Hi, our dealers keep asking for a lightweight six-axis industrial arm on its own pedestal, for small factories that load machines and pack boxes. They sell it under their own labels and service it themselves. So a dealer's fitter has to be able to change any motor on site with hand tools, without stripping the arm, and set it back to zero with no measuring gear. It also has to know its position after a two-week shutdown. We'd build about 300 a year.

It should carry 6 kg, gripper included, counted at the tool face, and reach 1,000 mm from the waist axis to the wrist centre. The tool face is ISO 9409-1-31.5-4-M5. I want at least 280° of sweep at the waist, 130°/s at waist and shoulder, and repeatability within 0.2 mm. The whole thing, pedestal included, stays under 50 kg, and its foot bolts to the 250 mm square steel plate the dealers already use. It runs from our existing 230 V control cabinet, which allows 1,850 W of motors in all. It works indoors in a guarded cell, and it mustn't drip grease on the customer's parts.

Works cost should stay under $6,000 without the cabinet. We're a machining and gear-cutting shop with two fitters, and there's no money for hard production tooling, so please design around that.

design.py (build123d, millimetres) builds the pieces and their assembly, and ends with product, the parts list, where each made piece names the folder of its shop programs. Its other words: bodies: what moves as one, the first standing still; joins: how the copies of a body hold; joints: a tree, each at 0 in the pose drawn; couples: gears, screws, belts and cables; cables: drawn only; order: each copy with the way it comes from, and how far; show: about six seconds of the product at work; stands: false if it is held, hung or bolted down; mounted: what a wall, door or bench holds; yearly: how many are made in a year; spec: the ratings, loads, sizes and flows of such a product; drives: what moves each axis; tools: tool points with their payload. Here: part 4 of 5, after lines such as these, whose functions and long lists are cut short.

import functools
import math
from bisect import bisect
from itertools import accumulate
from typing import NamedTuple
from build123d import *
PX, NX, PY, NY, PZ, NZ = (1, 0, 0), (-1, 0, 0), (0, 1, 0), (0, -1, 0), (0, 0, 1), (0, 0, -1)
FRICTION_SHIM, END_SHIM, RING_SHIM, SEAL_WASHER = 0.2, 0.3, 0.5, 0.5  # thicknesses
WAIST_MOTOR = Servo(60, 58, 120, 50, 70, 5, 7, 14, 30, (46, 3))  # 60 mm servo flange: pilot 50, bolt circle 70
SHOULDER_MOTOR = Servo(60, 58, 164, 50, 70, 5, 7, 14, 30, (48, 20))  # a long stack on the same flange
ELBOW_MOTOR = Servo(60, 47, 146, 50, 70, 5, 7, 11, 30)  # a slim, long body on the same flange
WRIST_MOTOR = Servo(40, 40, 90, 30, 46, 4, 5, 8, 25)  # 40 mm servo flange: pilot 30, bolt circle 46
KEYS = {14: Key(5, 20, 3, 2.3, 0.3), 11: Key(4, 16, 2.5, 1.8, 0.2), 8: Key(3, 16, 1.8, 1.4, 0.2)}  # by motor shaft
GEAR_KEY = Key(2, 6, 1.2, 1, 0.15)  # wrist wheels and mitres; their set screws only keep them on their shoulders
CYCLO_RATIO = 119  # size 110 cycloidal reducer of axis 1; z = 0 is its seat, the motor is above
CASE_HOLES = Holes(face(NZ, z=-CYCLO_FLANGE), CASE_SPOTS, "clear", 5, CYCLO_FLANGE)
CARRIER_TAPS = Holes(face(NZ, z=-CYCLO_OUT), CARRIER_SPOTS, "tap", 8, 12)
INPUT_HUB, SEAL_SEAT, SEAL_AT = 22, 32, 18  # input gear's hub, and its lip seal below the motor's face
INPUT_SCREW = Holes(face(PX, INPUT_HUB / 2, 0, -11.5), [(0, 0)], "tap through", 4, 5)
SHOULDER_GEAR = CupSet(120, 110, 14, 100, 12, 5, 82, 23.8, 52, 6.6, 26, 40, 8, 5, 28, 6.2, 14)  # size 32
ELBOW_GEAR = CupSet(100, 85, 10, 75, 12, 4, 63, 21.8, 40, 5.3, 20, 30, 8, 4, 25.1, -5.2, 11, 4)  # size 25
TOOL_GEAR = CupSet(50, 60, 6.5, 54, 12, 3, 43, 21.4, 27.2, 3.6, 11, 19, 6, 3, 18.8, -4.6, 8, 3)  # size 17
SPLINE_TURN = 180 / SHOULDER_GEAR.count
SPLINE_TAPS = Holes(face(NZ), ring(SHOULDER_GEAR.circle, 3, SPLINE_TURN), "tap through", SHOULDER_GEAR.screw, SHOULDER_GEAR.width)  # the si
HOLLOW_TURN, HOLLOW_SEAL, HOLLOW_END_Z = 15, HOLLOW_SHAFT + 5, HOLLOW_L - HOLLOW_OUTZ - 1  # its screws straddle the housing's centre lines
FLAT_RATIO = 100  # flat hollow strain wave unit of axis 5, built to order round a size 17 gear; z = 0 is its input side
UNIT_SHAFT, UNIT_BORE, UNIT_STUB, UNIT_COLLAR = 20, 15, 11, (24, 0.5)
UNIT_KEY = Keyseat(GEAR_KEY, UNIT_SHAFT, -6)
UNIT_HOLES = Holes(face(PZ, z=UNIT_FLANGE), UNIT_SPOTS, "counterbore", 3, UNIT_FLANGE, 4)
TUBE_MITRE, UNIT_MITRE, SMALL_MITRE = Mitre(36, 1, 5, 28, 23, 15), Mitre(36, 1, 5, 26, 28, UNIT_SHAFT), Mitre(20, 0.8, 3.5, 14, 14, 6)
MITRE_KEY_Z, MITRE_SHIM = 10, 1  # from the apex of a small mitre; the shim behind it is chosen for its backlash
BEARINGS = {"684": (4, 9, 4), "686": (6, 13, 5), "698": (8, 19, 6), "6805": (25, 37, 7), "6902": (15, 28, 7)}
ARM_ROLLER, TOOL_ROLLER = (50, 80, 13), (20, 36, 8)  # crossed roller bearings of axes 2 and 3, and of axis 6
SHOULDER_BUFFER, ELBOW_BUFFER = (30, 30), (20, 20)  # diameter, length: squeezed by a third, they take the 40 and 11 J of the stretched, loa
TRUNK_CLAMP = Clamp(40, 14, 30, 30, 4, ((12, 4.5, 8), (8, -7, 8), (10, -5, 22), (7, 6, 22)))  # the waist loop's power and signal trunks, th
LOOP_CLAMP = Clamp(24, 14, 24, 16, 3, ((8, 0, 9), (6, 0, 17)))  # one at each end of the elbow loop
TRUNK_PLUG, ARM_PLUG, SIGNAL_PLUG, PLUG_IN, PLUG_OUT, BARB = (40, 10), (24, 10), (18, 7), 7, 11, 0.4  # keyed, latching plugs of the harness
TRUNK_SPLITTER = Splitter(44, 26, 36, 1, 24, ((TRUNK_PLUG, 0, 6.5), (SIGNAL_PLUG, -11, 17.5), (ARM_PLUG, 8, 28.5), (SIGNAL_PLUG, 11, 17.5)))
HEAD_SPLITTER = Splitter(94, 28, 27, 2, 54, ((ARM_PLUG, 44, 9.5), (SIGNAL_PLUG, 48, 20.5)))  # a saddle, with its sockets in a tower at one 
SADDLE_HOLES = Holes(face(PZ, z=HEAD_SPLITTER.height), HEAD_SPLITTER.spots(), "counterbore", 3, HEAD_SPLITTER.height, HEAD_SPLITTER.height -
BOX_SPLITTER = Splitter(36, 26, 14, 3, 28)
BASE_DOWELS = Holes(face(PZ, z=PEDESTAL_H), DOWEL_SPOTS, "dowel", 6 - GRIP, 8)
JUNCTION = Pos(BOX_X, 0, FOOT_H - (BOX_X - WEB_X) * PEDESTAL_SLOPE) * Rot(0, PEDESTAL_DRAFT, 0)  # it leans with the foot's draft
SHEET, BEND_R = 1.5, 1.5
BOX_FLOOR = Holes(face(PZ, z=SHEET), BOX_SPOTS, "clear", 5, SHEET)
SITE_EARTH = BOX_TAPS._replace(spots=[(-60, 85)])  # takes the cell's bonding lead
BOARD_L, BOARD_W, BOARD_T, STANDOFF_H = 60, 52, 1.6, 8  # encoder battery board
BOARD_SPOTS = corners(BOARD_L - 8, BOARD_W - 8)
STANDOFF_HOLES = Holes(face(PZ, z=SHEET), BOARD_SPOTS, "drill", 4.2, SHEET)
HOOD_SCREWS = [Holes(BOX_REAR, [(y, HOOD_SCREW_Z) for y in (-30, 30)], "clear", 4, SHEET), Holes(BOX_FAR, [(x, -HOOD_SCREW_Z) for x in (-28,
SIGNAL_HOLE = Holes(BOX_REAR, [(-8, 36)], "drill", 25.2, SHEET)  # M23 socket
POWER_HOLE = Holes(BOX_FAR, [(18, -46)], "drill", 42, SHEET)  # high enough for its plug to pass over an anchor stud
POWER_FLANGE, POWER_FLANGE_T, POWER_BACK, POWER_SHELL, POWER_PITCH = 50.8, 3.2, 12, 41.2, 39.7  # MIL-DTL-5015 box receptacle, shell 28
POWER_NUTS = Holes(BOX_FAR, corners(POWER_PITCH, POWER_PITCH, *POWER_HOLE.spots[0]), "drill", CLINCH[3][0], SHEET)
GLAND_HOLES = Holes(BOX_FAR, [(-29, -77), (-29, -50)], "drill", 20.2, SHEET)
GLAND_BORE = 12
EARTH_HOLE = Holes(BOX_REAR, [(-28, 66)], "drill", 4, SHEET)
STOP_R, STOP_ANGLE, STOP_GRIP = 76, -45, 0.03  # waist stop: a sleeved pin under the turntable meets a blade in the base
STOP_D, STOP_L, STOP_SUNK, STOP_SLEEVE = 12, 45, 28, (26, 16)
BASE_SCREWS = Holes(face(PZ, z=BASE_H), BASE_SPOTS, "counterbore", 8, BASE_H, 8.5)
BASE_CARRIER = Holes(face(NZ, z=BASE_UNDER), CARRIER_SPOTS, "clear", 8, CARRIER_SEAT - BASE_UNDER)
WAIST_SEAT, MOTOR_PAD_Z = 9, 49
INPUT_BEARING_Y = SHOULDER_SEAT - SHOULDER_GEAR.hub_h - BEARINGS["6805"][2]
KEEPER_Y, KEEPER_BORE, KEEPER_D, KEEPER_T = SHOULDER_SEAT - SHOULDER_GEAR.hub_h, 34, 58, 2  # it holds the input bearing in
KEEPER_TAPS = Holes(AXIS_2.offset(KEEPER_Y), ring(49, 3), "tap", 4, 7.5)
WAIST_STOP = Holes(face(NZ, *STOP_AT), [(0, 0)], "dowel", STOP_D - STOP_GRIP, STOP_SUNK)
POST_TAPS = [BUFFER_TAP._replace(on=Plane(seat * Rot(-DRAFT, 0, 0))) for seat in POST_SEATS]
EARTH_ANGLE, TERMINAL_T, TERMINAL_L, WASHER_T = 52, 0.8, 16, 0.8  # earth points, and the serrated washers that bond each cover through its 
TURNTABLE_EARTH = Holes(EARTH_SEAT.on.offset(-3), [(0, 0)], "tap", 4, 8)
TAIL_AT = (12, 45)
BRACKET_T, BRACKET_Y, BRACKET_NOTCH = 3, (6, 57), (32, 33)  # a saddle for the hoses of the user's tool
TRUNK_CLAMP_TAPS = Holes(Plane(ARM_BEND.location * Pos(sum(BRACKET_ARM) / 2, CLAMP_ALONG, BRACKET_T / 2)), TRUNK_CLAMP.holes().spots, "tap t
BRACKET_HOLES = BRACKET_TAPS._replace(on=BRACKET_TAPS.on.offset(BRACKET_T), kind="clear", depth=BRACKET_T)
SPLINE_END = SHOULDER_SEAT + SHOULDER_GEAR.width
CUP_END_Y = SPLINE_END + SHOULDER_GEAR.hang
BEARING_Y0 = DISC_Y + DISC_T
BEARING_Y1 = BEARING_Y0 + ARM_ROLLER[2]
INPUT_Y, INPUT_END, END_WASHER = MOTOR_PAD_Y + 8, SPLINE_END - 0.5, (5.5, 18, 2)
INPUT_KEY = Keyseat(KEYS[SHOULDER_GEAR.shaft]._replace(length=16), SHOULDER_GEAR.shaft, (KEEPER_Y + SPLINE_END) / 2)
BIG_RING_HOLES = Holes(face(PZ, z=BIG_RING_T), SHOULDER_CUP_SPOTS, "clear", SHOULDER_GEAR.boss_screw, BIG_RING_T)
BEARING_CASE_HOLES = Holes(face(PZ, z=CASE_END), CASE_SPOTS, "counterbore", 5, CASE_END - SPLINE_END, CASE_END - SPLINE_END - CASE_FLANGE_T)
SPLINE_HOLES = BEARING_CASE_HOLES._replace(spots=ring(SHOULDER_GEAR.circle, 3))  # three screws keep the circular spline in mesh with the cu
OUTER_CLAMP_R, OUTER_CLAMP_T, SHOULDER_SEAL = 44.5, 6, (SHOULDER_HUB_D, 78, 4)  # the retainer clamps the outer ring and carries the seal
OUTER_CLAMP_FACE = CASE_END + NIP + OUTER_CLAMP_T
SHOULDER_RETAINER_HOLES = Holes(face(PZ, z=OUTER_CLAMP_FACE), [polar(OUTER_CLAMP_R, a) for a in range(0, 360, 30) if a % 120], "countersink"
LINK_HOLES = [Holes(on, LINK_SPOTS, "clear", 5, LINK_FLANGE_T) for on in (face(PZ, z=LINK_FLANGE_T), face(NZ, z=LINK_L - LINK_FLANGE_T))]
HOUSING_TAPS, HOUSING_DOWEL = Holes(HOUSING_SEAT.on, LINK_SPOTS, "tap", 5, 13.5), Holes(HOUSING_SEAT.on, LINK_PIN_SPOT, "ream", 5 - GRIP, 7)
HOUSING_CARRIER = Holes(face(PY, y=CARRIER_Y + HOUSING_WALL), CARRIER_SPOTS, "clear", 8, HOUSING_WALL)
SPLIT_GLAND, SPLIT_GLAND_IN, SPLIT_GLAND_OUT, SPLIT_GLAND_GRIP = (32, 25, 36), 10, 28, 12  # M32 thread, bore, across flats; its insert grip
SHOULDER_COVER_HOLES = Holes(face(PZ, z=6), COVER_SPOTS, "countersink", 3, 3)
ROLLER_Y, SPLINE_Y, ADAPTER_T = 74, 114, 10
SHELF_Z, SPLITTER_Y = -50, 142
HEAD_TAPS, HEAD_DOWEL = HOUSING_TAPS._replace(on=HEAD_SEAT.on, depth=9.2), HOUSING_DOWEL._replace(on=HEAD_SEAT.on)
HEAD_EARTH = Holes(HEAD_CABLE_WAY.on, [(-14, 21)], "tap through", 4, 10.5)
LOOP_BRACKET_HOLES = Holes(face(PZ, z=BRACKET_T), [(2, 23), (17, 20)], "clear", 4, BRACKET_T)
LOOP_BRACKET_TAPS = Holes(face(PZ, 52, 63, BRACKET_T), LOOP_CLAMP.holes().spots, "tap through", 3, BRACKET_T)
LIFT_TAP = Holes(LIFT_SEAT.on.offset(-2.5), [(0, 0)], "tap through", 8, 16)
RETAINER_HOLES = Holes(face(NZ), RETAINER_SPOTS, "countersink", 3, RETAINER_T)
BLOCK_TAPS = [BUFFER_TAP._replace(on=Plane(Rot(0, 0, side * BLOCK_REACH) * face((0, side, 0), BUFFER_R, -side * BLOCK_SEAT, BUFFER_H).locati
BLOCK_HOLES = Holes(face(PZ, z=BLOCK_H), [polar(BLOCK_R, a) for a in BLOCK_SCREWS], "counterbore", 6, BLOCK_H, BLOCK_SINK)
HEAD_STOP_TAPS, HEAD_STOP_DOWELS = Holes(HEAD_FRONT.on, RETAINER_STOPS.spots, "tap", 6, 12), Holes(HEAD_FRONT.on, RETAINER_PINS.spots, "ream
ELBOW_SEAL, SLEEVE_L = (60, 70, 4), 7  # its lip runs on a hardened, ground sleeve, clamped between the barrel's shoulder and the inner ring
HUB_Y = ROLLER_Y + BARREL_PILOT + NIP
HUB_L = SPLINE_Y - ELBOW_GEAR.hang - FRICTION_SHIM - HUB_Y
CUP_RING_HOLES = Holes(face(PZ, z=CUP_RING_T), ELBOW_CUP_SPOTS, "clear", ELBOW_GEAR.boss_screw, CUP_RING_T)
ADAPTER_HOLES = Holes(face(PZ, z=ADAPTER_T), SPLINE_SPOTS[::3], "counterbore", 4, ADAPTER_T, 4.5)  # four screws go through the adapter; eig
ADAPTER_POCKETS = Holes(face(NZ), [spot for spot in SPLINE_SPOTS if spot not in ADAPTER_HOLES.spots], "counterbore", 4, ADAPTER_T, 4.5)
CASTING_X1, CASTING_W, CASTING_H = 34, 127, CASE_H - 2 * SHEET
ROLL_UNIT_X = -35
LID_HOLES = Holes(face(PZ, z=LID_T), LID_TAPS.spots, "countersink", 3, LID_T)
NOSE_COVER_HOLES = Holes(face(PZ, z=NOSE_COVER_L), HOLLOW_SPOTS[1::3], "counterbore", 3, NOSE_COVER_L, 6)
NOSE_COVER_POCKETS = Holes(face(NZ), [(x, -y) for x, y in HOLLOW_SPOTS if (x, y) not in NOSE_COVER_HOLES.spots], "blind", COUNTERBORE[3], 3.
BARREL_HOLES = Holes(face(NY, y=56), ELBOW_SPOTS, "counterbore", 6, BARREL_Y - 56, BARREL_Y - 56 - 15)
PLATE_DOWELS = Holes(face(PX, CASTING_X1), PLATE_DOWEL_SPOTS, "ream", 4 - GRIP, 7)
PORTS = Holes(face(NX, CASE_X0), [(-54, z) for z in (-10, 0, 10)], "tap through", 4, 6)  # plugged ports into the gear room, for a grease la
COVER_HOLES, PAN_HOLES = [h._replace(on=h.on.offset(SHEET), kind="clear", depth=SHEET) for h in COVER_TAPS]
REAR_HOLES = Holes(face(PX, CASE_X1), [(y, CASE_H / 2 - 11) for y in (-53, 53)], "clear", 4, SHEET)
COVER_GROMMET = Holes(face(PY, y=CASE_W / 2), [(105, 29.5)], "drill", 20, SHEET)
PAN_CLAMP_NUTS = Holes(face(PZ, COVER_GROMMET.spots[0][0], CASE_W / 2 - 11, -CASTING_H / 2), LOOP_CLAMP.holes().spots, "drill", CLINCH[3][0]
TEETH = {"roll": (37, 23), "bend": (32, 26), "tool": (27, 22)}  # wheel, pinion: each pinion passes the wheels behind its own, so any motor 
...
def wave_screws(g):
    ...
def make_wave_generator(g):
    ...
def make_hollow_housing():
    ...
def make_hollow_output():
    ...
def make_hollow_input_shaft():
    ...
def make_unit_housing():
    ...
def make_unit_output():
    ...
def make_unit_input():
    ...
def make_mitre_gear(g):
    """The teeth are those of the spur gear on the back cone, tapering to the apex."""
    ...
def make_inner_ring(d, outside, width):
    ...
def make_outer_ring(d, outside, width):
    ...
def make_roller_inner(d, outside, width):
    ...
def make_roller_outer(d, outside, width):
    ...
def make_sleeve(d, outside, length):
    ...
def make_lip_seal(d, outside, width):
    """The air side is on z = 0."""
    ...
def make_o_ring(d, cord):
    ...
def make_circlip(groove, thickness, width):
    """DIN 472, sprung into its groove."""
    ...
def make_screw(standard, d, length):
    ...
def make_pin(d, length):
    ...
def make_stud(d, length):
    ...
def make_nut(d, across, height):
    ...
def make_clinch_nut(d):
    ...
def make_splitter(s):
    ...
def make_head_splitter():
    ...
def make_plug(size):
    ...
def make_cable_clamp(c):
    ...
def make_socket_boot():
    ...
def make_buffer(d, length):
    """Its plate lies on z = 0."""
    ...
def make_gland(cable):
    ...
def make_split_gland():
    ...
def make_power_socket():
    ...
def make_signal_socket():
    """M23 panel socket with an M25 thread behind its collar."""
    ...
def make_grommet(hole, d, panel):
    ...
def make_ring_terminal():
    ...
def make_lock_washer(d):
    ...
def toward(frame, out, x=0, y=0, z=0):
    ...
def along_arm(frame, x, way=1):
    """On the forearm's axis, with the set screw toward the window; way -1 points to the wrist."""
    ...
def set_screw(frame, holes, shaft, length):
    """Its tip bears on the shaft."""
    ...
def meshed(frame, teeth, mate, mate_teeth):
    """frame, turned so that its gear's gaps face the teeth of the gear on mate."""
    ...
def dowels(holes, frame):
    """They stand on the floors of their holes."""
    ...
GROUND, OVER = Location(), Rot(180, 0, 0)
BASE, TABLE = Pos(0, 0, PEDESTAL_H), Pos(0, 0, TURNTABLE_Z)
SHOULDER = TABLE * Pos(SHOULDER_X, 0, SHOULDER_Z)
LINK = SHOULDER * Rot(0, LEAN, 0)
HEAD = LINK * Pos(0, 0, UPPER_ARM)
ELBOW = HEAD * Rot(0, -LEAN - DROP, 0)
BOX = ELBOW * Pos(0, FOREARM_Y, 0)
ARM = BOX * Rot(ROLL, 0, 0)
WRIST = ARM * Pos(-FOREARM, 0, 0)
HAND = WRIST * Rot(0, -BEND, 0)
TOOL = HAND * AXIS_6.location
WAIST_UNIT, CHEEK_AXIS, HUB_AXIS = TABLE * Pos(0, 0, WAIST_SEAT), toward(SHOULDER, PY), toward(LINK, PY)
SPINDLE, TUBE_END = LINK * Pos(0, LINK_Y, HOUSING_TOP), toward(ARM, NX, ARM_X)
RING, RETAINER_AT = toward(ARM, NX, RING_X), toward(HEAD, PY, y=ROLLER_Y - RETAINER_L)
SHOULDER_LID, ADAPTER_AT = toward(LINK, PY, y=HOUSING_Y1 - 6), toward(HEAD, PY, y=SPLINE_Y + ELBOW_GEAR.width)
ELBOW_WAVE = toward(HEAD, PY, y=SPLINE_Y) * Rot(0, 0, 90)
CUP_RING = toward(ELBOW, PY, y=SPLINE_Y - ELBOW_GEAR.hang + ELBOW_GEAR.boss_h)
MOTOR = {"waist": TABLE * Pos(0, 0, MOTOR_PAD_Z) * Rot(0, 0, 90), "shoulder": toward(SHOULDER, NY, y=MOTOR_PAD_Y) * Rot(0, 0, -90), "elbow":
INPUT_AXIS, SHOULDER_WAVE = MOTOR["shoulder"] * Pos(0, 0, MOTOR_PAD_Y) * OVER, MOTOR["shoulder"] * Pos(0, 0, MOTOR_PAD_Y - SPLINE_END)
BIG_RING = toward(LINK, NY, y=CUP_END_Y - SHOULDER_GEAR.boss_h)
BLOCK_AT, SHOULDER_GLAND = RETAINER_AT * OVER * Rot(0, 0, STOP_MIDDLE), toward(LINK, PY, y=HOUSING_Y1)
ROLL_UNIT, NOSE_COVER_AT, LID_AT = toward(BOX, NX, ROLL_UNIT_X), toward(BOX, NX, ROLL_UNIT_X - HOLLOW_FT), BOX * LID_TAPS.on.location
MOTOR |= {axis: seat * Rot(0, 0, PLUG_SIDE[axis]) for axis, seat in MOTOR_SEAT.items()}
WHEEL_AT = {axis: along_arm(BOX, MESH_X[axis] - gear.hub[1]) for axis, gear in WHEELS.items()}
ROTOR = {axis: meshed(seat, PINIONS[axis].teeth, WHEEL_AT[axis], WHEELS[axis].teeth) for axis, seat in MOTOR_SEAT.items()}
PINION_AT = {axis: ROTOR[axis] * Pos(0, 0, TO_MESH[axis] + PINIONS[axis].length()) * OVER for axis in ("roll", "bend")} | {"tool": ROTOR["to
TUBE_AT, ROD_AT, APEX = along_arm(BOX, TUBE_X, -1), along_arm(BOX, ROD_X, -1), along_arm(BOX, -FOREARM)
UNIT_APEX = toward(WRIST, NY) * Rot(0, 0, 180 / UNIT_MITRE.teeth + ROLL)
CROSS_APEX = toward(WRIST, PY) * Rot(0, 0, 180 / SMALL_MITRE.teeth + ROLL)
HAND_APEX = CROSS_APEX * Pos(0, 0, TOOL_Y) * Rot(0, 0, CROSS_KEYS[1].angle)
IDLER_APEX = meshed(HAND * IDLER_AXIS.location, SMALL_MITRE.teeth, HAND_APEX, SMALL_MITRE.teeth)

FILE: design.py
BEND_UNIT, BEND_INPUT = toward(WRIST, NY, y=BEND_UNIT_Y), UNIT_APEX * Pos(0, 0, -BEND_UNIT_Y)
CAP_AT, ROUND_AT = toward(WRIST, PY, y=CAP_BEARING_Y), toward(HAND, NY, y=HAND_Y1 + ROUND_L)
PINION_AXIS = meshed(TOOL, IDLER_TEETH, IDLER_APEX, IDLER_TEETH)
TOOL_CUP, TOOL_WAVE = TOOL * Pos(0, 0, TOOL_SEAT) * OVER, PINION_AXIS * Pos(0, 0, TOOL_SEAT) * OVER
NOSE_AT, CLAMP, HUB_AT, FLANGE_AT = [TOOL * Pos(0, 0, z) for z in (TOOL_SEAT, CLAMP_AT, TOOL_HUB_AT, TOOL_ROLLER_AT + 4)]
MITRES = [(APEX, TUBE_MITRE), (UNIT_APEX, UNIT_MITRE), (APEX, SMALL_MITRE), (CROSS_APEX, SMALL_MITRE), (HAND_APEX, SMALL_MITRE), (IDLER_APEX, SMALL_MITRE)]
GEAR_KEYS = [frame * seat.floor() for frame, seats in ((TUBE_AT, TUBE_KEYS), (ROD_AT, ROD_KEYS), (BEND_INPUT, [UNIT_KEY]), (CROSS_APEX, CROSS_KEYS), (IDLER_APEX, [IDLER_KEY])) for seat in seats]
BOARD_AT = JUNCTION * Pos(0, 0, STANDOFF_H)
EARTH = EARTH_HOLE.places(JUNCTION)[0] * OVER
TERMINALS = [EARTH * Pos(0, 0, SHEET) * Rot(0, 0, 90), TURNTABLE_EARTH.places(TABLE)[0] * Rot(0, 0, EARTH_ANGLE), HEAD_EARTH.places(HEAD)[0] * Rot(0, 0, 180), PLATE_EARTH.places(BOX)[0] * Rot(0, 0, -90)]
SPLITTER_AT = {"trunk": TABLE * Pos(*TAIL_AT, MOTOR_PAD_Z + BRACKET_T), "head": HEAD * Pos(0, SPLITTER_Y, SHELF_Z), "box": BOX * PLATE_HOLES.on.location * Pos(PLATE_SPLITTER_AT)}
PLUGS = [(SPLITTER_AT[name] * s.socket(k).location, size) for name, s in (("trunk", TRUNK_SPLITTER), ("head", HEAD_SPLITTER)) for k, (size, _, _) in enumerate(s.sockets)]
TRUNK_CLAMP_AT = TABLE * TRUNK_CLAMP_TAPS.on.location
LOOP_CLAMPS = [SPLITTER_AT["head"] * LOOP_BRACKET_TAPS.on.location, BOX * PAN_CLAMP_NUTS.on.location]
SMALL_BEARINGS = [CAP_AT, toward(HAND, PY, y=WALL_Y), TOOL * Pos(0, 0, TOOL_TOP), CLAMP, IDLER_APEX * Pos(0, 0, IDLER_FRONT)]  # cross shaft, pinion shaft, idler
COVER_SEATS = [place for holes in (COVER_HOLES, PAN_HOLES, REAR_HOLES) for place in holes.places(BOX)]

HOOD_SEATS, BOX_SEATS = [place for holes in HOOD_SCREWS for place in holes.places(JUNCTION)], BOX_FLOOR.places(JUNCTION) + SITE_EARTH.places(GROUND)
ON_WASHER = Pos(0, 0, WASHER_T)

# Socket and set screws are class 12.9 or 45H, button and countersunk ones 10.9; all but those of earth points and covers are set in medium thread locker.
# Joint faces round a grease room that have no O-ring take liquid gasket.
SCREWS = {  # standard, thread, length, places
    "Base screw": ("ISO4762", 8, 20, BASE_SCREWS.places(BASE)),
    "Waist carrier screw": ("ISO4762", 8, 16, BASE_CARRIER.places(BASE)),
    "Waist case screw": ("ISO4762", 5, 40, CASE_HOLES.places(WAIST_UNIT)),
    "Keeper screw": ("ISO7380", 4, 8, KEEPER_TAPS.places(TABLE, -KEEPER_T)),
    "Input end screw": ("ISO4762", 5, 12, [INPUT_AXIS * Pos(0, 0, SPLINE_END + END_WASHER[2])]),
    "Shoulder cup screw": ("ISO4762", 5, 25, BIG_RING_HOLES.places(BIG_RING)),
    "Shoulder case screw": ("ISO4762", 5, 30, BEARING_CASE_HOLES.places(CHEEK_AXIS)),
    "Shoulder spline screw": ("ISO4762", 5, 16, SPLINE_HOLES.places(CHEEK_AXIS)),
    "Shoulder retainer screw": ("ISO10642", 4, 12, SHOULDER_RETAINER_HOLES.places(CHEEK_AXIS)),
    "Shoulder carrier screw": ("ISO4762", 8, 20, HOUSING_CARRIER.places(LINK)),
    "Waist motor screw": ("ISO4762", 5, 16, motor_holes(WAIST_MOTOR).places(MOTOR["waist"])),
    "Shoulder motor screw": ("ISO4762", 5, 16, motor_holes(SHOULDER_MOTOR).places(MOTOR["shoulder"])),
    "Elbow motor screw": ("ISO4762", 5, 16, motor_holes(ELBOW_MOTOR).places(MOTOR["elbow"])),
    "Shoulder cover screw": ("ISO10642", 3, 8, SHOULDER_COVER_HOLES.places(SHOULDER_LID)),
    "Link foot screw": ("ISO7380", 5, 20, LINK_HOLES[0].places(SPINDLE)),
    "Link head screw": ("ISO7380", 5, 16, LINK_HOLES[1].places(SPINDLE)),
    "Retainer screw": ("ISO10642", 3, 12, RETAINER_HOLES.places(RETAINER_AT)),
    "Elbow stop screw": ("ISO4762", 6, 30, BLOCK_HOLES.places(BLOCK_AT)),
    "Elbow cup screw": ("ISO4762", 4, 16, CUP_RING_HOLES.places(CUP_RING)),
    "Elbow spline screw": ("ISO4762", 4, 20, [ADAPTER_AT * Pos(spot) for spot in ADAPTER_POCKETS.spots]),
    "Adapter screw": ("ISO4762", 4, 25, ADAPTER_HOLES.places(ADAPTER_AT)),
    "Barrel screw": ("ISO4762", 6, 25, BARREL_HOLES.places(BOX)),
    "Roll unit screw": ("ISO4762", 3, 14, [place * OVER for place in NOSE_COVER_POCKETS.places(NOSE_COVER_AT)]),
    "Nose cover screw": ("ISO4762", 3, 20, NOSE_COVER_HOLES.places(NOSE_COVER_AT)),
    "Roll wheel screw": ("ISO10642", 3, 10, ROLL_WHEEL_HOLES.places(WHEEL_AT["roll"])),
    "Roll ring screw": ("ISO4762", 3, 10, RING_HOLES.places(RING)),
    "Forearm root screw": ("ISO7380", 3, 12, ARM_HOLES[0].places(TUBE_END)),
    "Forearm tip screw": ("ISO7380", 3, 12, ARM_HOLES[1].places(TUBE_END)),
    "Lid screw": ("ISO10642", 3, 8, LID_HOLES.places(LID_AT)),
    "Motor plate screw": ("ISO4762", 4, 16, PLATE_HOLES.places(BOX)),
    "Wrist motor screw": ("ISO4762", 4, 12, PLATE_MOTOR_TAPS.places(BOX, -WRIST_MOTOR.flange)),
    "Cover screw": ("ISO7380", 4, 8, [place * ON_WASHER for place in COVER_SEATS]),
    "Port plug": ("ISO4026", 4, 5, PORTS.places(BOX)),
    "Lifting plug": ("ISO4026", 8, 10, LIFT_TAP.places(HEAD)),
    "Bend unit screw": ("ISO4762", 3, 16, UNIT_HOLES.places(BEND_UNIT)),
    "Hand screw": ("ISO4762", 4, 14, HAND_HOLES.places(HAND)),
    "Cap screw": ("ISO10642", 3, 10, CAP_HOLES.places(CAP_AT)),
    "Round cover screw": ("ISO10642", 2.5, 8, ROUND_HOLES.places(ROUND_AT)),
    "Nose screw": ("ISO4762", 3, 30, NOSE_HOLES.places(NOSE_AT, -SEAL_WASHER)),
    "Tool cup screw": ("ISO4762", 3, 14, CLAMP_HOLES.places(CLAMP)),
    "Flange screw": ("ISO4762", 5, 12, FLANGE_HOLES.places(FLANGE_AT)),
    "Box screw": ("ISO7380", 5, 10, [place * ON_WASHER for place in BOX_SEATS]),
    "Hood screw": ("ISO7380", 4, 8, [place * ON_WASHER for place in HOOD_SEATS]),
    "Socket screw": ("ISO7380", 3, 8, POWER_NUTS.places(JUNCTION, -POWER_FLANGE_T)),
    "Board screw": ("ISO7380", 3, 6, [BOARD_AT * Pos(x, y, BOARD_T) for x, y in BOARD_SPOTS]),
    "Bracket screw": ("ISO4762", 3, 45, BRACKET_HOLES.places(TABLE, -TRUNK_SPLITTER.height)),
    "Trunk clamp screw": ("ISO4762", 3, 30, TRUNK_CLAMP.holes().places(TRUNK_CLAMP_AT)),
    "Loop clamp screw": ("ISO4762", 3, 25, [place for frame in LOOP_CLAMPS for place in LOOP_CLAMP.holes().places(frame)]),
    "Loop bracket screw": ("ISO7380", 4, 10, LOOP_BRACKET_HOLES.places(SPLITTER_AT["head"])),
    "Head splitter screw": ("ISO4762", 3, 12, SADDLE_HOLES.places(SPLITTER_AT["head"])),
    "Splitter screw": ("ISO4762", 3, 20, PLATE_SPLITTER_TAPS.places(BOX, -BOX_SPLITTER.height)),
    "Earth screw": ("ISO4762", 4, 8, [place * Pos(0, 0, TERMINAL_T + WASHER_T) for place in TERMINALS[1:]]),
    "Input set screw": ("ISO4026", 4, 4, [set_screw(MOTOR["waist"], INPUT_SCREW, WAIST_MOTOR.shaft, 4)]),
    "Elbow set screw": ("ISO4026", 4, 6, [set_screw(ELBOW_WAVE, holes, ELBOW_GEAR.shaft, 6) for holes in wave_screws(ELBOW_GEAR)]),
    "Wheel set screw": ("ISO4026", 3, 4, [set_screw(WHEEL_AT[axis], gear.screw(), gear.shaft, 4) for axis, gear in WHEELS.items() if gear.key]),
    "Pinion set screw": ("ISO4026", 3, 4, [set_screw(PINION_AT[axis], gear.screw(), gear.shaft, 4) for axis, gear in PINIONS.items()]),
    "Mitre set screw": ("ISO4026", 3, 4, [set_screw(at, gear.screw(), gear.bore, 4) for at, gear in MITRES]),
    "Tool set screw": ("ISO4026", 3, 5, [set_screw(TOOL_WAVE, holes, TOOL_GEAR.shaft, 5) for holes in wave_screws(TOOL_GEAR)]),
}

if __name__ == "__main__":
    screw = {name: make_screw(*entry[:3]) for name, entry in SCREWS.items()}
    at = {name: entry[3] for name, entry in SCREWS.items()}
    inner = {name: make_inner_ring(*size) for name, size in BEARINGS.items()}
    outer = {name: make_outer_ring(*size) for name, size in BEARINGS.items()}
    motor_seal, roller_inner, roller_outer = make_lip_seal(INPUT_HUB, SEAL_SEAT, 7), make_roller_inner(*ARM_ROLLER), make_roller_outer(*ARM_ROLLER)
    wrist_motor, wrist_rotor, small_mitre = make_servo_case(WRIST_MOTOR), make_servo_rotor(WRIST_MOTOR), make_mitre_gear(SMALL_MITRE)
    base_dowel, plate_dowel, clinch_nut, standoff = make_pin(6, 14), make_pin(4, 12), make_clinch_nut(4), make_sleeve(3, 4.2, STANDOFF_H)
    link_dowel, arm_dowel, block_dowel, flange_dowel = make_pin(5, 14), make_pin(3, 10), make_pin(6, 30), make_pin(4, 8)
    flange_nut, gland, gland_nut = make_clinch_nut(3), make_gland(GLAND_BORE), make_nut(20, 24, 4)
    terminal, lock_washer, box_washer = make_ring_terminal(), make_lock_washer(4), make_lock_washer(5)
    input_key, motor_shaft_key, gear_key = make_key(KEYS[WAIST_MOTOR.shaft]), make_key(KEYS[WRIST_MOTOR.shaft]), make_key(GEAR_KEY)
    mitre_shim, nose_washer, loop_clamp = make_sleeve(6.05, 8, MITRE_SHIM), make_sleeve(3.1, 5.5, SEAL_WASHER), make_cable_clamp(LOOP_CLAMP)
    shoulder_buffer, elbow_buffer = make_buffer(*SHOULDER_BUFFER), make_buffer(*ELBOW_BUFFER)
    shoulder_shim, arm_plug, signal_plug = make_friction_shim(SHOULDER_GEAR, ARM_ROLLER[0] - 0.5), make_plug(ARM_PLUG), make_plug(SIGNAL_PLUG)
    assembly = Compound(children=[
        GROUND * make_pedestal(),  # Pedestal-1
        BASE * make_base(),  # Base-1
        *[place * base_dowel for place in dowels(BASE_DOWELS, GROUND)],  # Base dowel
        JUNCTION * make_box_chassis(),  # Box chassis-1
        JUNCTION * make_box_hood(),  # Box hood-1
        *[place * standoff for place in STANDOFF_HOLES.places(JUNCTION, SHEET)],  # Standoff
        BOARD_AT * make_battery_board(),  # Battery board-1
        *[place * OVER * clinch_nut for holes in HOOD_SCREWS for place in holes.places(JUNCTION, 2 * SHEET)],  # Hood nut
        POWER_HOLE.places(JUNCTION)[0] * make_power_socket(),  # Power socket-1
        POWER_HOLE.places(JUNCTION, SHEET)[0] * OVER * make_socket_boot(),  # Socket boot-1
        *[place * OVER * flange_nut for place in POWER_NUTS.places(JUNCTION, SHEET)],  # Flange nut
        SIGNAL_HOLE.places(JUNCTION)[0] * make_signal_socket(),  # Signal socket-1
        SIGNAL_HOLE.places(JUNCTION, SHEET)[0] * OVER * make_nut(25, 30, 4),  # Socket nut-1
        *[place * gland for place in GLAND_HOLES.places(JUNCTION)],  # Gland
        *[place * OVER * gland_nut for place in GLAND_HOLES.places(JUNCTION, SHEET)],  # Gland nut
        EARTH * make_stud(4, 12),  # Earth stud-1
        *[place * terminal for place in TERMINALS],  # Earth terminal
        *[place * Pos(0, 0, TERMINAL_T) * lock_washer for place in TERMINALS],  # Earth washer
        *[place * lock_washer for place in HOOD_SEATS],  # Hood washer
        *[place * lock_washer for place in COVER_SEATS],  # Cover washer
        *[place * box_washer for place in BOX_SEATS],  # Box washer
        EARTH * Pos(0, 0, SHEET + TERMINAL_T + WASHER_T) * make_nut(4, 7, 3.2),  # Earth nut-1
        BASE * Rot(0, 0, STOP_ANGLE) * Pos(STOP_R, 0, 0) * make_stop_blade(),  # Stop blade-1
        dowels(WAIST_STOP, TABLE)[0] * make_pin(STOP_D, STOP_L),  # Stop pin-1
        WAIST_STOP.places(TABLE)[0] * make_sleeve(STOP_D - 0.2, *STOP_SLEEVE),  # Stop sleeve-1
        WAIST_UNIT * make_cycloidal_carrier(),  # Cycloidal carrier-1
        WAIST_UNIT * make_cycloidal_case(),  # Cycloidal case-1
        TABLE * make_turntable(),  # Turntable-1
        *[MOTOR[axis] * motor_key(WAIST_MOTOR).floor() * input_key for axis in ("waist", "shoulder")],  # Input key
        *[MOTOR[axis] * Pos(0, 0, -SEAL_AT) * OVER * motor_seal for axis in ("waist", "shoulder")],  # Input seal
        MOTOR["waist"] * make_servo_case(WAIST_MOTOR),  # Waist motor-1
        MOTOR["waist"] * make_servo_rotor(WAIST_MOTOR),  # Waist rotor-1
        MOTOR["waist"] * make_input_gear(),  # Waist input gear-1
        TABLE * make_cable_bracket(),  # Cable bracket-1
        SPLITTER_AT["trunk"] * make_splitter(TRUNK_SPLITTER),  # Trunk splitter-1
        TRUNK_CLAMP_AT * make_cable_clamp(TRUNK_CLAMP),  # Trunk clamp-1
        PLUGS[0][0] * make_plug(TRUNK_PLUG),  # Trunk plug-1
        *[place * arm_plug for place, size in PLUGS if size == ARM_PLUG],  # Arm plug
        *[place * signal_plug for place, size in PLUGS if size == SIGNAL_PLUG],  # Signal plug
        MOTOR["shoulder"] * make_servo_case(SHOULDER_MOTOR),  # Shoulder motor-1
        MOTOR["shoulder"] * make_servo_rotor(SHOULDER_MOTOR),  # Shoulder rotor-1
        INPUT_AXIS * make_input_shaft(),  # Input shaft-1
        INPUT_AXIS * Pos(0, 0, INPUT_BEARING_Y) * inner["6805"],  # Input inner ring-1
        INPUT_AXIS * Pos(0, 0, INPUT_BEARING_Y) * outer["6805"],  # Input outer ring-1
        CHEEK_AXIS * Pos(0, 0, KEEPER_Y) * make_bearing_keeper(),  # Bearing keeper-1
        INPUT_AXIS * INPUT_KEY.floor() * make_key(INPUT_KEY.key),  # Shoulder key-1
        SHOULDER_WAVE * make_wave_generator(SHOULDER_GEAR),  # Shoulder wave generator-1
        INPUT_AXIS * Pos(0, 0, SPLINE_END) * make_sleeve(*END_WASHER),  # End washer-1
        toward(SHOULDER, NY, y=SPLINE_END) * Rot(0, 0, SPLINE_TURN) * make_circular_spline(SHOULDER_GEAR, SPLINE_TAPS),  # Shoulder circular spline-1
        toward(LINK, NY, y=SPLINE_END) * make_flexspline(SHOULDER_GEAR),  # Shoulder flexspline-1
        BIG_RING * make_shoulder_cup_ring(),  # Shoulder cup ring-1
        *[HUB_AXIS * Pos(0, 0, y) * shoulder_shim for y in (CUP_END_Y, BEARING_Y0)],  # Shoulder friction shim
        HUB_AXIS * make_clamp_disc(),  # Clamp disc-1
        HUB_AXIS * make_shoulder_hub(),  # Shoulder hub-1
        HUB_AXIS * Pos(0, 0, BEARING_Y1) * make_sleeve(ARM_ROLLER[0] + 0.05, 62, RING_SHIM),  # Hub shim-1
        HUB_AXIS * Pos(0, 0, BEARING_Y0) * roller_inner,  # Shoulder inner ring-1
        CHEEK_AXIS * Pos(0, 0, BEARING_Y0) * roller_outer,  # Shoulder outer ring-1
        CHEEK_AXIS * make_bearing_case(),  # Bearing case-1
        CHEEK_AXIS * make_shoulder_retainer(),  # Shoulder retainer-1
        CHEEK_AXIS * Pos(0, 0, OUTER_CLAMP_FACE) * OVER * make_lip_seal(*SHOULDER_SEAL),  # Shoulder seal-1
        *[holes.places(TABLE)[0] * shoulder_buffer for holes in POST_TAPS],  # Shoulder buffer
        LINK * make_shoulder_housing(),  # Shoulder housing-1
        SHOULDER_LID * make_shoulder_cover(),  # Shoulder cover-1
        SHOULDER_GLAND * make_split_gland(),  # Shoulder gland-1
        SHOULDER_GLAND * Pos(0, 0, -2) * OVER * make_nut(SPLIT_GLAND[0], SPLIT_GLAND[2], 5),  # Shoulder gland nut-1
        SPINDLE * make_lower_link(),  # Lower link-1
        *[place * link_dowel for place in dowels(HOUSING_DOWEL, LINK) + dowels(HEAD_DOWEL, HEAD)],  # Link dowel
        HEAD * make_elbow_head(),  # Elbow head-1
        toward(HEAD, PY, y=ROLLER_Y) * roller_outer,  # Elbow outer ring-1
        RETAINER_AT * make_bearing_retainer(),  # Bearing retainer-1
        RETAINER_AT * make_lip_seal(*ELBOW_SEAL),  # Elbow seal-1
        BLOCK_AT * make_elbow_stop(),  # Elbow stop-1
        *[place * block_dowel for place in dowels(HEAD_STOP_DOWELS, HEAD)],  # Stop dowel
        *[holes.places(BLOCK_AT)[0] * elbow_buffer for holes in BLOCK_TAPS],  # Elbow buffer
        toward(HEAD, PY, y=SPLINE_Y) * make_circular_spline(ELBOW_GEAR),  # Elbow circular spline-1
        ADAPTER_AT * make_motor_adapter(),  # Motor adapter-1
        MOTOR["elbow"] * make_servo_case(ELBOW_MOTOR),  # Elbow motor-1
        MOTOR["elbow"] * make_servo_rotor(ELBOW_MOTOR),  # Elbow rotor-1
        MOTOR["elbow"] * motor_key(ELBOW_MOTOR).floor() * make_key(KEYS[ELBOW_MOTOR.shaft]),  # Elbow key-1
        ELBOW_WAVE * make_wave_generator(ELBOW_GEAR),  # Elbow wave generator-1
        SPLITTER_AT["head"] * make_head_splitter(),  # Head splitter-1
        SPLITTER_AT["head"] * make_loop_bracket(),  # Loop bracket-1
        *[place * loop_clamp for place in LOOP_CLAMPS],  # Loop clamp
        SPLITTER_AT["box"] * make_splitter(BOX_SPLITTER),  # Box splitter-1
        toward(ELBOW, PY, y=ROLLER_Y - SLEEVE_L) * make_seal_sleeve(),  # Seal sleeve-1
        toward(ELBOW, PY, y=ROLLER_Y) * roller_inner,  # Elbow inner ring-1
        toward(ELBOW, PY, y=HUB_Y) * make_elbow_hub(),  # Elbow hub-1
        toward(ELBOW, PY, y=SPLINE_Y) * make_flexspline(ELBOW_GEAR),  # Elbow flexspline-1
        toward(ELBOW, PY, y=HUB_Y + HUB_L) * make_friction_shim(ELBOW_GEAR, ELBOW_GEAR.boss),  # Elbow friction shim-1
        CUP_RING * make_cup_ring(),  # Cup ring-1
        BOX * make_elbow_housing(),  # Elbow housing-1
        LID_AT * make_gear_lid(),  # Gear lid-1
        BOX * make_motor_plate(),  # Motor plate-1
        *[place * plate_dowel for place in dowels(PLATE_DOWELS, BOX)],  # Plate dowel
        BOX * make_rear_cover(),  # Rear cover-1
        BOX * make_rear_pan(),  # Rear pan-1
        *[place * OVER * clinch_nut for place in REAR_HOLES.places(BOX, 2 * SHEET)],  # Cover nut
        *[place * OVER * flange_nut for place in PAN_CLAMP_NUTS.places(BOX, SHEET)],  # Pan nut
        COVER_GROMMET.places(BOX)[0] * make_grommet(COVER_GROMMET.size, 16, SHEET),  # Cover grommet-1
        *[MOTOR[axis] * wrist_motor for axis in MOTOR_ANGLE],  # Wrist motor
        *[ROTOR[axis] * wrist_rotor for axis in MOTOR_ANGLE],  # Wrist rotor
        PINION_AT["roll"] * make_roll_pinion(),  # Roll pinion-1
        PINION_AT["bend"] * make_bend_pinion(),  # Bend pinion-1
        PINION_AT["tool"] * make_tool_pinion(),  # Tool pinion-1
        *[rotor * motor_key(WRIST_MOTOR).floor() * motor_shaft_key for rotor in ROTOR.values()],  # Motor key
        *[place * gear_key for place in GEAR_KEYS],  # Gear key
        WHEEL_AT["roll"] * make_roll_wheel(),  # Roll wheel-1
        WHEEL_AT["bend"] * make_bend_wheel(),  # Bend wheel-1
        WHEEL_AT["tool"] * make_tool_wheel(),  # Tool wheel-1
        ROLL_UNIT * Rot(0, 0, HOLLOW_TURN) * make_hollow_housing(),  # Roll unit housing-1
        along_arm(BOX, ROLL_UNIT_X, -1) * make_hollow_input_shaft(),  # Roll unit input-1
        toward(ARM, NX, ROLL_UNIT_X) * make_hollow_output(),  # Roll unit output-1
        NOSE_COVER_AT * make_nose_cover(),  # Nose cover-1
        RING * make_roll_ring(),  # Roll ring-1
        TUBE_END * make_forearm(),  # Forearm-1

        *[place * arm_dowel for place in dowels(RING_DOWEL, RING) + dowels(WRIST_DOWEL, WRIST)],  # Forearm dowel
        TUBE_AT * make_bend_tube(),  # Bend tube-1
        ROD_AT * make_tool_rod(),  # Tool rod-1
        along_arm(BOX, MESH_X["bend"]) * inner["698"],  # Tube rear inner ring-1
        along_arm(BOX, MESH_X["bend"]) * outer["698"],  # Tube rear outer ring-1
        APEX * Pos(0, 0, TUBE_BEARING_X) * inner["6902"],  # Tube front inner ring-1
        APEX * Pos(0, 0, TUBE_BEARING_X) * outer["6902"],  # Tube front outer ring-1
        TUBE_END * Pos(0, 0, ARM_GROOVE[1]) * make_circlip(ARM_GROOVE[0], 1.2, 2.9),  # Tube circlip-1
        along_arm(BOX, CASTING_X1) * inner["686"],  # Rod inner ring-1
        along_arm(BOX, CASTING_X1) * outer["686"],  # Rod outer ring-1
        APEX * Pos(0, 0, ROD_BEARING_X) * inner["686"],  # Rod inner ring-2
        APEX * Pos(0, 0, ROD_BEARING_X) * outer["686"],  # Rod outer ring-2
        APEX * Pos(0, 0, TUBE_MITRE.mount) * make_spacer(),  # Spacer-1
        APEX * make_mitre_gear(TUBE_MITRE),  # Tube mitre-1
        APEX * small_mitre,  # Rod mitre-1
        WRIST * make_wrist_housing(),  # Wrist housing-1
        CAP_AT * make_bearing_cap(),  # Bearing cap-1
        BEND_UNIT * make_unit_housing(),  # Unit housing-1
        BEND_INPUT * make_unit_input(),  # Unit input-1
        toward(HAND, NY, y=BEND_UNIT_Y) * make_unit_output(),  # Unit output-1
        UNIT_APEX * make_mitre_gear(UNIT_MITRE),  # Unit mitre-1
        UNIT_APEX * Pos(0, 0, UNIT_MITRE.mount) * make_sleeve(UNIT_SHAFT + 0.05, 28, RING_SHIM),  # Unit shim-1
        *[place * small_mitre for place in (CROSS_APEX, HAND_APEX)],  # Cross mitre
        IDLER_APEX * small_mitre,  # Idler mitre-1
        *[place * Pos(0, 0, SMALL_MITRE.mount) * mitre_shim for place in (CROSS_APEX, IDLER_APEX, APEX)],  # Mitre shim
        HAND_APEX * Pos(0, 0, SMALL_MITRE.mount) * make_sleeve(6.05, 8, HAND_SPACER),  # Mitre spacer-1
        CROSS_APEX * make_cross_shaft(),  # Cross shaft-1
        IDLER_APEX * make_idler_shaft(),  # Idler shaft-1
        *[place * inner["686"] for place in SMALL_BEARINGS],  # Wrist inner ring
        *[place * outer["686"] for place in SMALL_BEARINGS],  # Wrist outer ring
        IDLER_APEX * Pos(0, 0, IDLER_REAR) * inner["684"],  # Idler inner ring-1
        IDLER_APEX * Pos(0, 0, IDLER_REAR) * outer["684"],  # Idler outer ring-1
        IDLER_APEX * Pos(0, 0, IDLER_REAR + 4) * make_sleeve(4.05, 5.5, END_SHIM),  # Idler shim-1
        TOOL * Pos(0, 0, TOOL_TOP + 5) * make_sleeve(6.05, 8, END_SHIM),  # End shim-1
        HAND * make_hand_housing(),  # Hand housing-1
        ROUND_AT * make_round_cover(),  # Round cover-1
        ROUND_AT * Pos(0, 0, 3) * make_o_ring(37.5, 1.5),  # Cover O-ring-1
        TOOL * make_bulkhead(),  # Bulkhead-1
        dowels(HAND_DOWEL, HAND)[0] * make_pin(3, 12),  # Bulkhead dowel-1
        PINION_AXIS * make_pinion_shaft(),  # Pinion shaft-1
        PINION_AXIS * PINION_KEY.floor() * make_key(PINION_KEY.key),  # Tool key-1
        TOOL_WAVE * make_wave_generator(TOOL_GEAR),  # Tool wave generator-1
        TOOL_CUP * make_circular_spline(TOOL_GEAR, TOOL_SPLINE_PIN),  # Tool circular spline-1
        TOOL_CUP * make_flexspline(TOOL_GEAR),  # Tool flexspline-1
        CLAMP * make_cup_clamp(),  # Cup clamp-1
        NOSE_AT * make_tool_nose(),  # Tool nose-1
        NOSE_AT * Pos(0, 0, 7) * make_o_ring(61.5, 1.5),  # Nose O-ring-1
        TOOL * Pos(0, 0, TOOL_ROLLER_AT) * make_roller_outer(*TOOL_ROLLER),  # Tool outer ring-1
        TOOL * Pos(0, 0, TOOL_ROLLER_AT) * make_roller_inner(*TOOL_ROLLER),  # Tool inner ring-1
        TOOL * Pos(0, 0, TOOL_ROLLER_AT - 1.5) * make_circlip(38, 1.5, 3.5),  # Tool circlip-1
        TOOL * Pos(0, 0, NOSE_END) * OVER * make_lip_seal(25, 32, 4),  # Tool seal-1
        *[place * nose_washer for place in NOSE_HOLES.places(NOSE_AT)],  # Nose washer
        TOOL * Pos(0, 0, CUP_END) * make_friction_shim(TOOL_GEAR, TOOL_HUB_D),  # Tool friction shim-1
        HUB_AT * make_tool_hub(),  # Tool hub-1
        *[place * flange_dowel for place in dowels(TOOL_HUB_DOWELS, HUB_AT)],  # Flange dowel
        FLANGE_AT * make_tool_flange(),  # Tool flange-1
        *[place * screw["Base screw"] for place in at["Base screw"]],  # Base screw
        *[place * screw["Waist carrier screw"] for place in at["Waist carrier screw"]],  # Waist carrier screw
        *[place * screw["Waist case screw"] for place in at["Waist case screw"]],  # Waist case screw
        *[place * screw["Shoulder case screw"] for place in at["Shoulder case screw"]],  # Shoulder case screw
        *[place * screw["Shoulder carrier screw"] for place in at["Shoulder carrier screw"]],  # Shoulder carrier screw
        *[place * screw["Waist motor screw"] for place in at["Waist motor screw"]],  # Waist motor screw
        *[place * screw["Shoulder motor screw"] for place in at["Shoulder motor screw"]],  # Shoulder motor screw
        *[place * screw["Elbow motor screw"] for place in at["Elbow motor screw"]],  # Elbow motor screw
        *[place * screw["Shoulder cover screw"] for place in at["Shoulder cover screw"]],  # Shoulder cover screw
        *[place * screw["Link foot screw"] for place in at["Link foot screw"]],  # Link foot screw
        *[place * screw["Link head screw"] for place in at["Link head screw"]],  # Link head screw
        *[place * screw["Retainer screw"] for place in at["Retainer screw"]],  # Retainer screw
        *[place * screw["Elbow cup screw"] for place in at["Elbow cup screw"]],  # Elbow cup screw
        *[place * screw["Elbow spline screw"] for place in at["Elbow spline screw"]],  # Elbow spline screw
        *[place * screw["Barrel screw"] for place in at["Barrel screw"]],  # Barrel screw
        *[place * screw["Roll unit screw"] for place in at["Roll unit screw"]],  # Roll unit screw
        *[place * screw["Roll ring screw"] for place in at["Roll ring screw"]],  # Roll ring screw
        *[place * screw["Forearm root screw"] for place in at["Forearm root screw"]],  # Forearm root screw
        *[place * screw["Forearm tip screw"] for place in at["Forearm tip screw"]],  # Forearm tip screw
        *[place * screw["Motor plate screw"] for place in at["Motor plate screw"]],  # Motor plate screw
        *[place * screw["Wrist motor screw"] for place in at["Wrist motor screw"]],  # Wrist motor screw
        *[place * screw["Cover screw"] for place in at["Cover screw"]],  # Cover screw
        *[place * screw["Port plug"] for place in at["Port plug"]],  # Port plug
        *[place * screw["Bend unit screw"] for place in at["Bend unit screw"]],  # Bend unit screw
        *[place * screw["Hand screw"] for place in at["Hand screw"]],  # Hand screw
        *[place * screw["Cap screw"] for place in at["Cap screw"]],  # Cap screw
        *[place * screw["Round cover screw"] for place in at["Round cover screw"]],  # Round cover screw
        *[place * screw["Nose screw"] for place in at["Nose screw"]],  # Nose screw
        *[place * screw["Tool cup screw"] for place in at["Tool cup screw"]],  # Tool cup screw
        *[place * screw["Flange screw"] for place in at["Flange screw"]],  # Flange screw
        *[place * screw["Box screw"] for place in at["Box screw"]],  # Box screw
        *[place * screw["Hood screw"] for place in at["Hood screw"]],  # Hood screw
        *[place * screw["Board screw"] for place in at["Board screw"]],  # Board screw
        *[place * screw["Bracket screw"] for place in at["Bracket screw"]],  # Bracket screw
        *[place * screw["Splitter screw"] for place in at["Splitter screw"]],  # Splitter screw
        *[place * screw["Keeper screw"] for place in at["Keeper screw"]],  # Keeper screw
        *[place * screw["Input end screw"] for place in at["Input end screw"]],  # Input end screw
        *[place * screw["Shoulder cup screw"] for place in at["Shoulder cup screw"]],  # Shoulder cup screw
        *[place * screw["Nose cover screw"] for place in at["Nose cover screw"]],  # Nose cover screw
        *[place * screw["Roll wheel screw"] for place in at["Roll wheel screw"]],  # Roll wheel screw
        *[place * screw["Lid screw"] for place in at["Lid screw"]],  # Lid screw
        *[place * screw["Lifting plug"] for place in at["Lifting plug"]],  # Lifting plug
        *[place * screw["Trunk clamp screw"] for place in at["Trunk clamp screw"]],  # Trunk clamp screw
        *[place * screw["Head splitter screw"] for place in at["Head splitter screw"]],  # Head splitter screw
        *[place * screw["Loop clamp screw"] for place in at["Loop clamp screw"]],  # Loop clamp screw
        *[place * screw["Loop bracket screw"] for place in at["Loop bracket screw"]],  # Loop bracket screw
        *[place * screw["Shoulder spline screw"] for place in at["Shoulder spline screw"]],  # Shoulder spline screw
        *[place * screw["Shoulder retainer screw"] for place in at["Shoulder retainer screw"]],  # Shoulder retainer screw
        *[place * screw["Elbow stop screw"] for place in at["Elbow stop screw"]],  # Elbow stop screw
        *[place * screw["Adapter screw"] for place in at["Adapter screw"]],  # Adapter screw
        *[place * screw["Socket screw"] for place in at["Socket screw"]],  # Socket screw
        *[place * screw["Earth screw"] for place in at["Earth screw"]],  # Earth screw
        *[place * screw["Input set screw"] for place in at["Input set screw"]],  # Input set screw
        *[place * screw["Elbow set screw"] for place in at["Elbow set screw"]],  # Elbow set screw
        *[place * screw["Wheel set screw"] for place in at["Wheel set screw"]],  # Wheel set screw
        *[place * screw["Pinion set screw"] for place in at["Pinion set screw"]],  # Pinion set screw
        *[place * screw["Mitre set screw"] for place in at["Mitre set screw"]],  # Mitre set screw
        *[place * screw["Tool set screw"] for place in at["Tool set screw"]],  # Tool set screw
    ])


# ================================================================ the product
def point(frame, x=0, y=0, z=0):
    return [round(v, 3) for v in (frame * Pos(x, y, z)).position]


def way(frame, direction=PZ, length=1):
    return [round(v * length, 5) for v in (frame * Pos(direction)).position - frame.position]


def copies(name, *numbers):
    return [f"{name}-{k}" for k in numbers or range(1, len(SCREWS[name][3]) + 1)]


def named(*names):
    """All the copies of a screw, and the first of anything else that has no number."""
    return [copy for name in names for copy in (copies(name) if name in SCREWS else [name] if name[0] == "@" or name[-1].isdigit() else [name + "-1"])]


def put(frame, direction, travel, *names, **more):
    return {"put": named(*names), "from": way(frame, direction), "travel": travel, **more}


def steer(frame, put_in, *moves):
    """moves: (direction, length), from the piece's place outward."""
    return {"put": put_in, "path": [way(frame, *move) for move in moves]}


def along_flutes(frame, name, axial):
    """Each flange screw comes in from the side, into its flute, and then down into its hole."""
    steps = []
    for copy, place in zip(copies(name), SCREWS[name][3]):
        seat = frame.inverse() * place
        steps.append(steer(frame, [copy], (way(seat), axial), (Vector(*point(seat)[:2]).normalized(), 40)))
    return steps


def key_in(place, copy, *moves):
    """A key drops into its seat; moves lead on from there, in the product's frame."""
    return {"put": named(copy), "path": [way(place, PZ, 6), *moves]}


def earth_point(k):
    return f"Earth terminal-{k + 1}", f"Earth washer-{k + 1}", f"Earth screw-{k}"


def group(name, first, *steps):
    return {"group": name, "steps": [{"put": named(*first)}, *steps]}


def made(folder, material, finish, *taps):
    return {"folder": folder, "material": material, "finish": finish} | ({"threads": [t for holes in taps for t in holes.threads()]} if taps else {})


def bought(name, material, finish, grams, *taps, **more):
    return {"bought": name, "material": material, "finish": finish, "grams": grams, **({"threads": [t for holes in taps for t in holes.threads()]} if taps else {}), **more}


def thread(male, d, pitch, z0, z1):
    return [{"male": male, "d": d, "pitch": pitch, "from": [0, 0, z0], "to": [0, 0, z1]}]


def hinge(name, on, moves, frame, axis=PZ, travel=None, pose=0):
    return {"name": name, "type": "hinge", "on": on, "moves": moves, "at": point(frame), "axis": way(frame, axis)} | ({"range": [round(end - pose, 1) for end in travel]} if travel else {})


def couple(follows, drive, ratio, *between, **more):
    return {"follows": follows, "drive": drive, "ratio": ratio, "between": named(*between), **more}


RED, BLACK, SILVER = "#e8100c paint", "#2a2a2c paint", "#e2e3e8 paint"
CAST, BAR, SHEET_ALLOY = "aluminium A356", "aluminium 6061-T6", "aluminium 5052-H32"
GEAR_STEEL, SHAFT_STEEL, GROUND_STEEL, SHEET_STEEL = "case-hardening steel 16MnCr5", "alloy steel 42CrMo4", "hardened shaft steel", "steel DC01"
SERVO = "AC servo motor 200 V {} W, {} mm frame, with shaft seal, 24 V brake and 17-bit absolute encoder"
WAIST_SERVO, SHOULDER_SERVO, ELBOW_SERVO, WRIST_SERVO = SERVO.format(400, 60), SERVO.format(750, 60), "slim " + SERVO.format(400, 60), SERVO.format(100, 40)
CYCLOIDAL = f"cycloidal reducer, size 110, {CYCLO_RATIO}:1, 122 N m rated, 244 peak, 740 tilting, sealed, with output bearings and input gear"
SHOULDER_SET = f"strain wave component set, size 32, {SHOULDER_GEAR.ratio}:1, 216 N m average, 353 peak"
ELBOW_SET, TOOL_SET = f"strain wave component set, size 25, {ELBOW_GEAR.ratio}:1", f"strain wave component set, size 17, {TOOL_GEAR.ratio}:1"
HOLLOW_UNIT = "strain wave reducer, hollow unit 17, 50 to 1, 16 N m, bore 19"  # 26 N m average, 34 peak, 124 tilting
FLAT_UNIT = f"flat hollow-shaft strain wave reducer, size 17, {FLAT_RATIO}:1, 37 N m peak, 64 tilting, sealed, with crossed roller bearing"
ARM_BEARING, TOOL_BEARING = "crossed roller bearing 50 x 80 x 13, split outer ring, 20.9 kN", "crossed roller bearing 20 x 36 x 8, split inner ring, 3.1 kN"
JUNCTION_BLOCK = "potted harness junction {0.length} x {0.width} x {0.height}, with its leads, keyed sockets and steel sleeves for its screws"
BUFFER_RUBBER = "polyurethane rubber, 90 Shore A"
SPUR = {axis: wheel / pinion for axis, (wheel, pinion) in TEETH.items()}

pieces = {
    "Pedestal": made("pedestal", "cast iron", BLACK),
    "Base": made("base", CAST, BLACK),
    "Stop blade": made("stop_blade", SHAFT_STEEL, "blackened steel"),
    "Box chassis": made("box_chassis", SHEET_STEEL, BLACK),
    "Box hood": made("box_hood", SHEET_STEEL, BLACK),
    "Battery board": made("battery_board", "FR4", "green"),
    "Turntable": made("turntable", CAST, RED),
    "Cable bracket": made("cable_bracket", "structural steel S355", "#2a2a2c zinc"),
    "Input shaft": made("input_shaft", SHAFT_STEEL, "steel"),
    "Bearing keeper": made("bearing_keeper", "mild steel S235", "blackened steel"),
    "Shoulder cup ring": made("shoulder_cup_ring", "mild steel S235", "blackened steel"),
    "Clamp disc": made("clamp_disc", SHAFT_STEEL, "steel"),
    "Shoulder hub": made("shoulder_hub", SHAFT_STEEL, "steel"),
    "Bearing case": made("bearing_case", SHAFT_STEEL, "blackened steel"),
    "Shoulder retainer": made("shoulder_retainer", SHAFT_STEEL, "blackened steel"),
    "Shoulder housing": made("shoulder_housing", CAST, RED),
    "Shoulder cover": made("shoulder_cover", BAR, RED),
    "Lower link": made("lower_link", CAST, SILVER),
    "Elbow head": made("elbow_head", CAST, RED),
    "Bearing retainer": made("bearing_retainer", BAR, RED),
    "Loop bracket": made("loop_bracket", "structural steel S355", "#2a2a2c zinc"),
    "Elbow stop": made("elbow_stop", BAR, RED),
    "Seal sleeve": made("seal_sleeve", SHAFT_STEEL, "steel"),
    "Elbow hub": made("elbow_hub", SHAFT_STEEL, "steel"),
    "Cup ring": made("cup_ring", "mild steel S235", "blackened steel"),
    "Motor adapter": made("motor_adapter", BAR, RED),
    "Elbow housing": made("elbow_housing", CAST, RED),
    "Gear lid": made("gear_lid", SHEET_ALLOY, RED),
    "Nose cover": made("nose_cover", BAR, RED),
    "Motor plate": made("motor_plate", BAR, "aluminium"),
    "Rear cover": made("rear_cover", SHEET_ALLOY, RED),
    "Rear pan": made("rear_pan", SHEET_ALLOY, RED),
    "Roll pinion": made("roll_pinion", GEAR_STEEL, "steel"),
    "Bend pinion": made("bend_pinion", GEAR_STEEL, "steel"),
    "Tool pinion": made("tool_pinion", GEAR_STEEL, "steel"),
    "Roll wheel": made("roll_wheel", GEAR_STEEL, "steel"),
    "Bend wheel": made("bend_wheel", GEAR_STEEL, "steel"),
    "Tool wheel": made("tool_wheel", GEAR_STEEL, "steel"),
    "Roll ring": made("roll_ring", BAR, RED),
    "Forearm": made("forearm", CAST, SILVER),
    "Bend tube": made("bend_tube", SHAFT_STEEL, "steel"),
    "Tool rod": made("tool_rod", GROUND_STEEL, "steel"),
    "Spacer": made("spacer", SHAFT_STEEL, "steel"),
    "Wrist housing": made("wrist_housing", CAST, RED),
    "Bearing cap": made("bearing_cap", BAR, RED),
    "Cross shaft": made("cross_shaft", GROUND_STEEL, "steel"),
    "Hand housing": made("hand_housing", CAST, RED),
    "Round cover": made("round_cover", BAR, RED),
    "Idler shaft": made("idler_shaft", GEAR_STEEL, "steel"),
    "Bulkhead": made("bulkhead", BAR, "aluminium"),
    "Pinion shaft": made("pinion_shaft", GEAR_STEEL, "steel"),
    "Cup clamp": made("cup_clamp", SHAFT_STEEL, "steel"),
    "Tool nose": made("tool_nose", BAR, BLACK),
    "Tool hub": made("tool_hub", SHAFT_STEEL, "steel"),
    "Tool flange": made("tool_flange", SHAFT_STEEL, "steel"),
    "Waist motor": bought(WAIST_SERVO, "aluminium", BLACK, 1350),
    "Waist rotor": bought(WAIST_SERVO, "steel", "steel", 350),
    "Shoulder motor": bought(SHOULDER_SERVO, "aluminium", BLACK, 1950),
    "Shoulder rotor": bought(SHOULDER_SERVO, "steel", "steel", 550),
    "Elbow motor": bought(ELBOW_SERVO, "aluminium", BLACK, 1180),
    "Elbow rotor": bought(ELBOW_SERVO, "steel", "steel", 320),
    "Wrist motor": bought(WRIST_SERVO, "aluminium", BLACK, 490),
    "Wrist rotor": bought(WRIST_SERVO, "steel", "steel", 110),
    "Cycloidal case": bought(CYCLOIDAL, "steel", "blackened steel", 1300),
    "Cycloidal carrier": bought(CYCLOIDAL, "steel", "steel", 1700, CARRIER_TAPS),
    "Waist input gear": bought(CYCLOIDAL, "steel", "steel", 85, INPUT_SCREW),
    "Shoulder circular spline": bought(SHOULDER_SET, "steel", "steel", 445, SPLINE_TAPS),
    "Shoulder flexspline": bought(SHOULDER_SET, "steel", "steel", 178),
    "Shoulder wave generator": bought(SHOULDER_SET, "steel", "steel", 267),
    "Elbow circular spline": bought(ELBOW_SET, "steel", "steel", 185),
    "Elbow flexspline": bought(ELBOW_SET, "steel", "steel", 65),
    "Elbow wave generator": bought(ELBOW_SET, "steel", "steel", 170, *wave_screws(ELBOW_GEAR)),
    "Tool circular spline": bought(TOOL_SET, "steel", "steel", 65),
    "Tool flexspline": bought(TOOL_SET, "steel", "steel", 25),
    "Tool wave generator": bought(TOOL_SET, "steel", "steel", 60, *wave_screws(TOOL_GEAR)),
    "Roll unit housing": bought(HOLLOW_UNIT, "alloy steel", RED, 680),
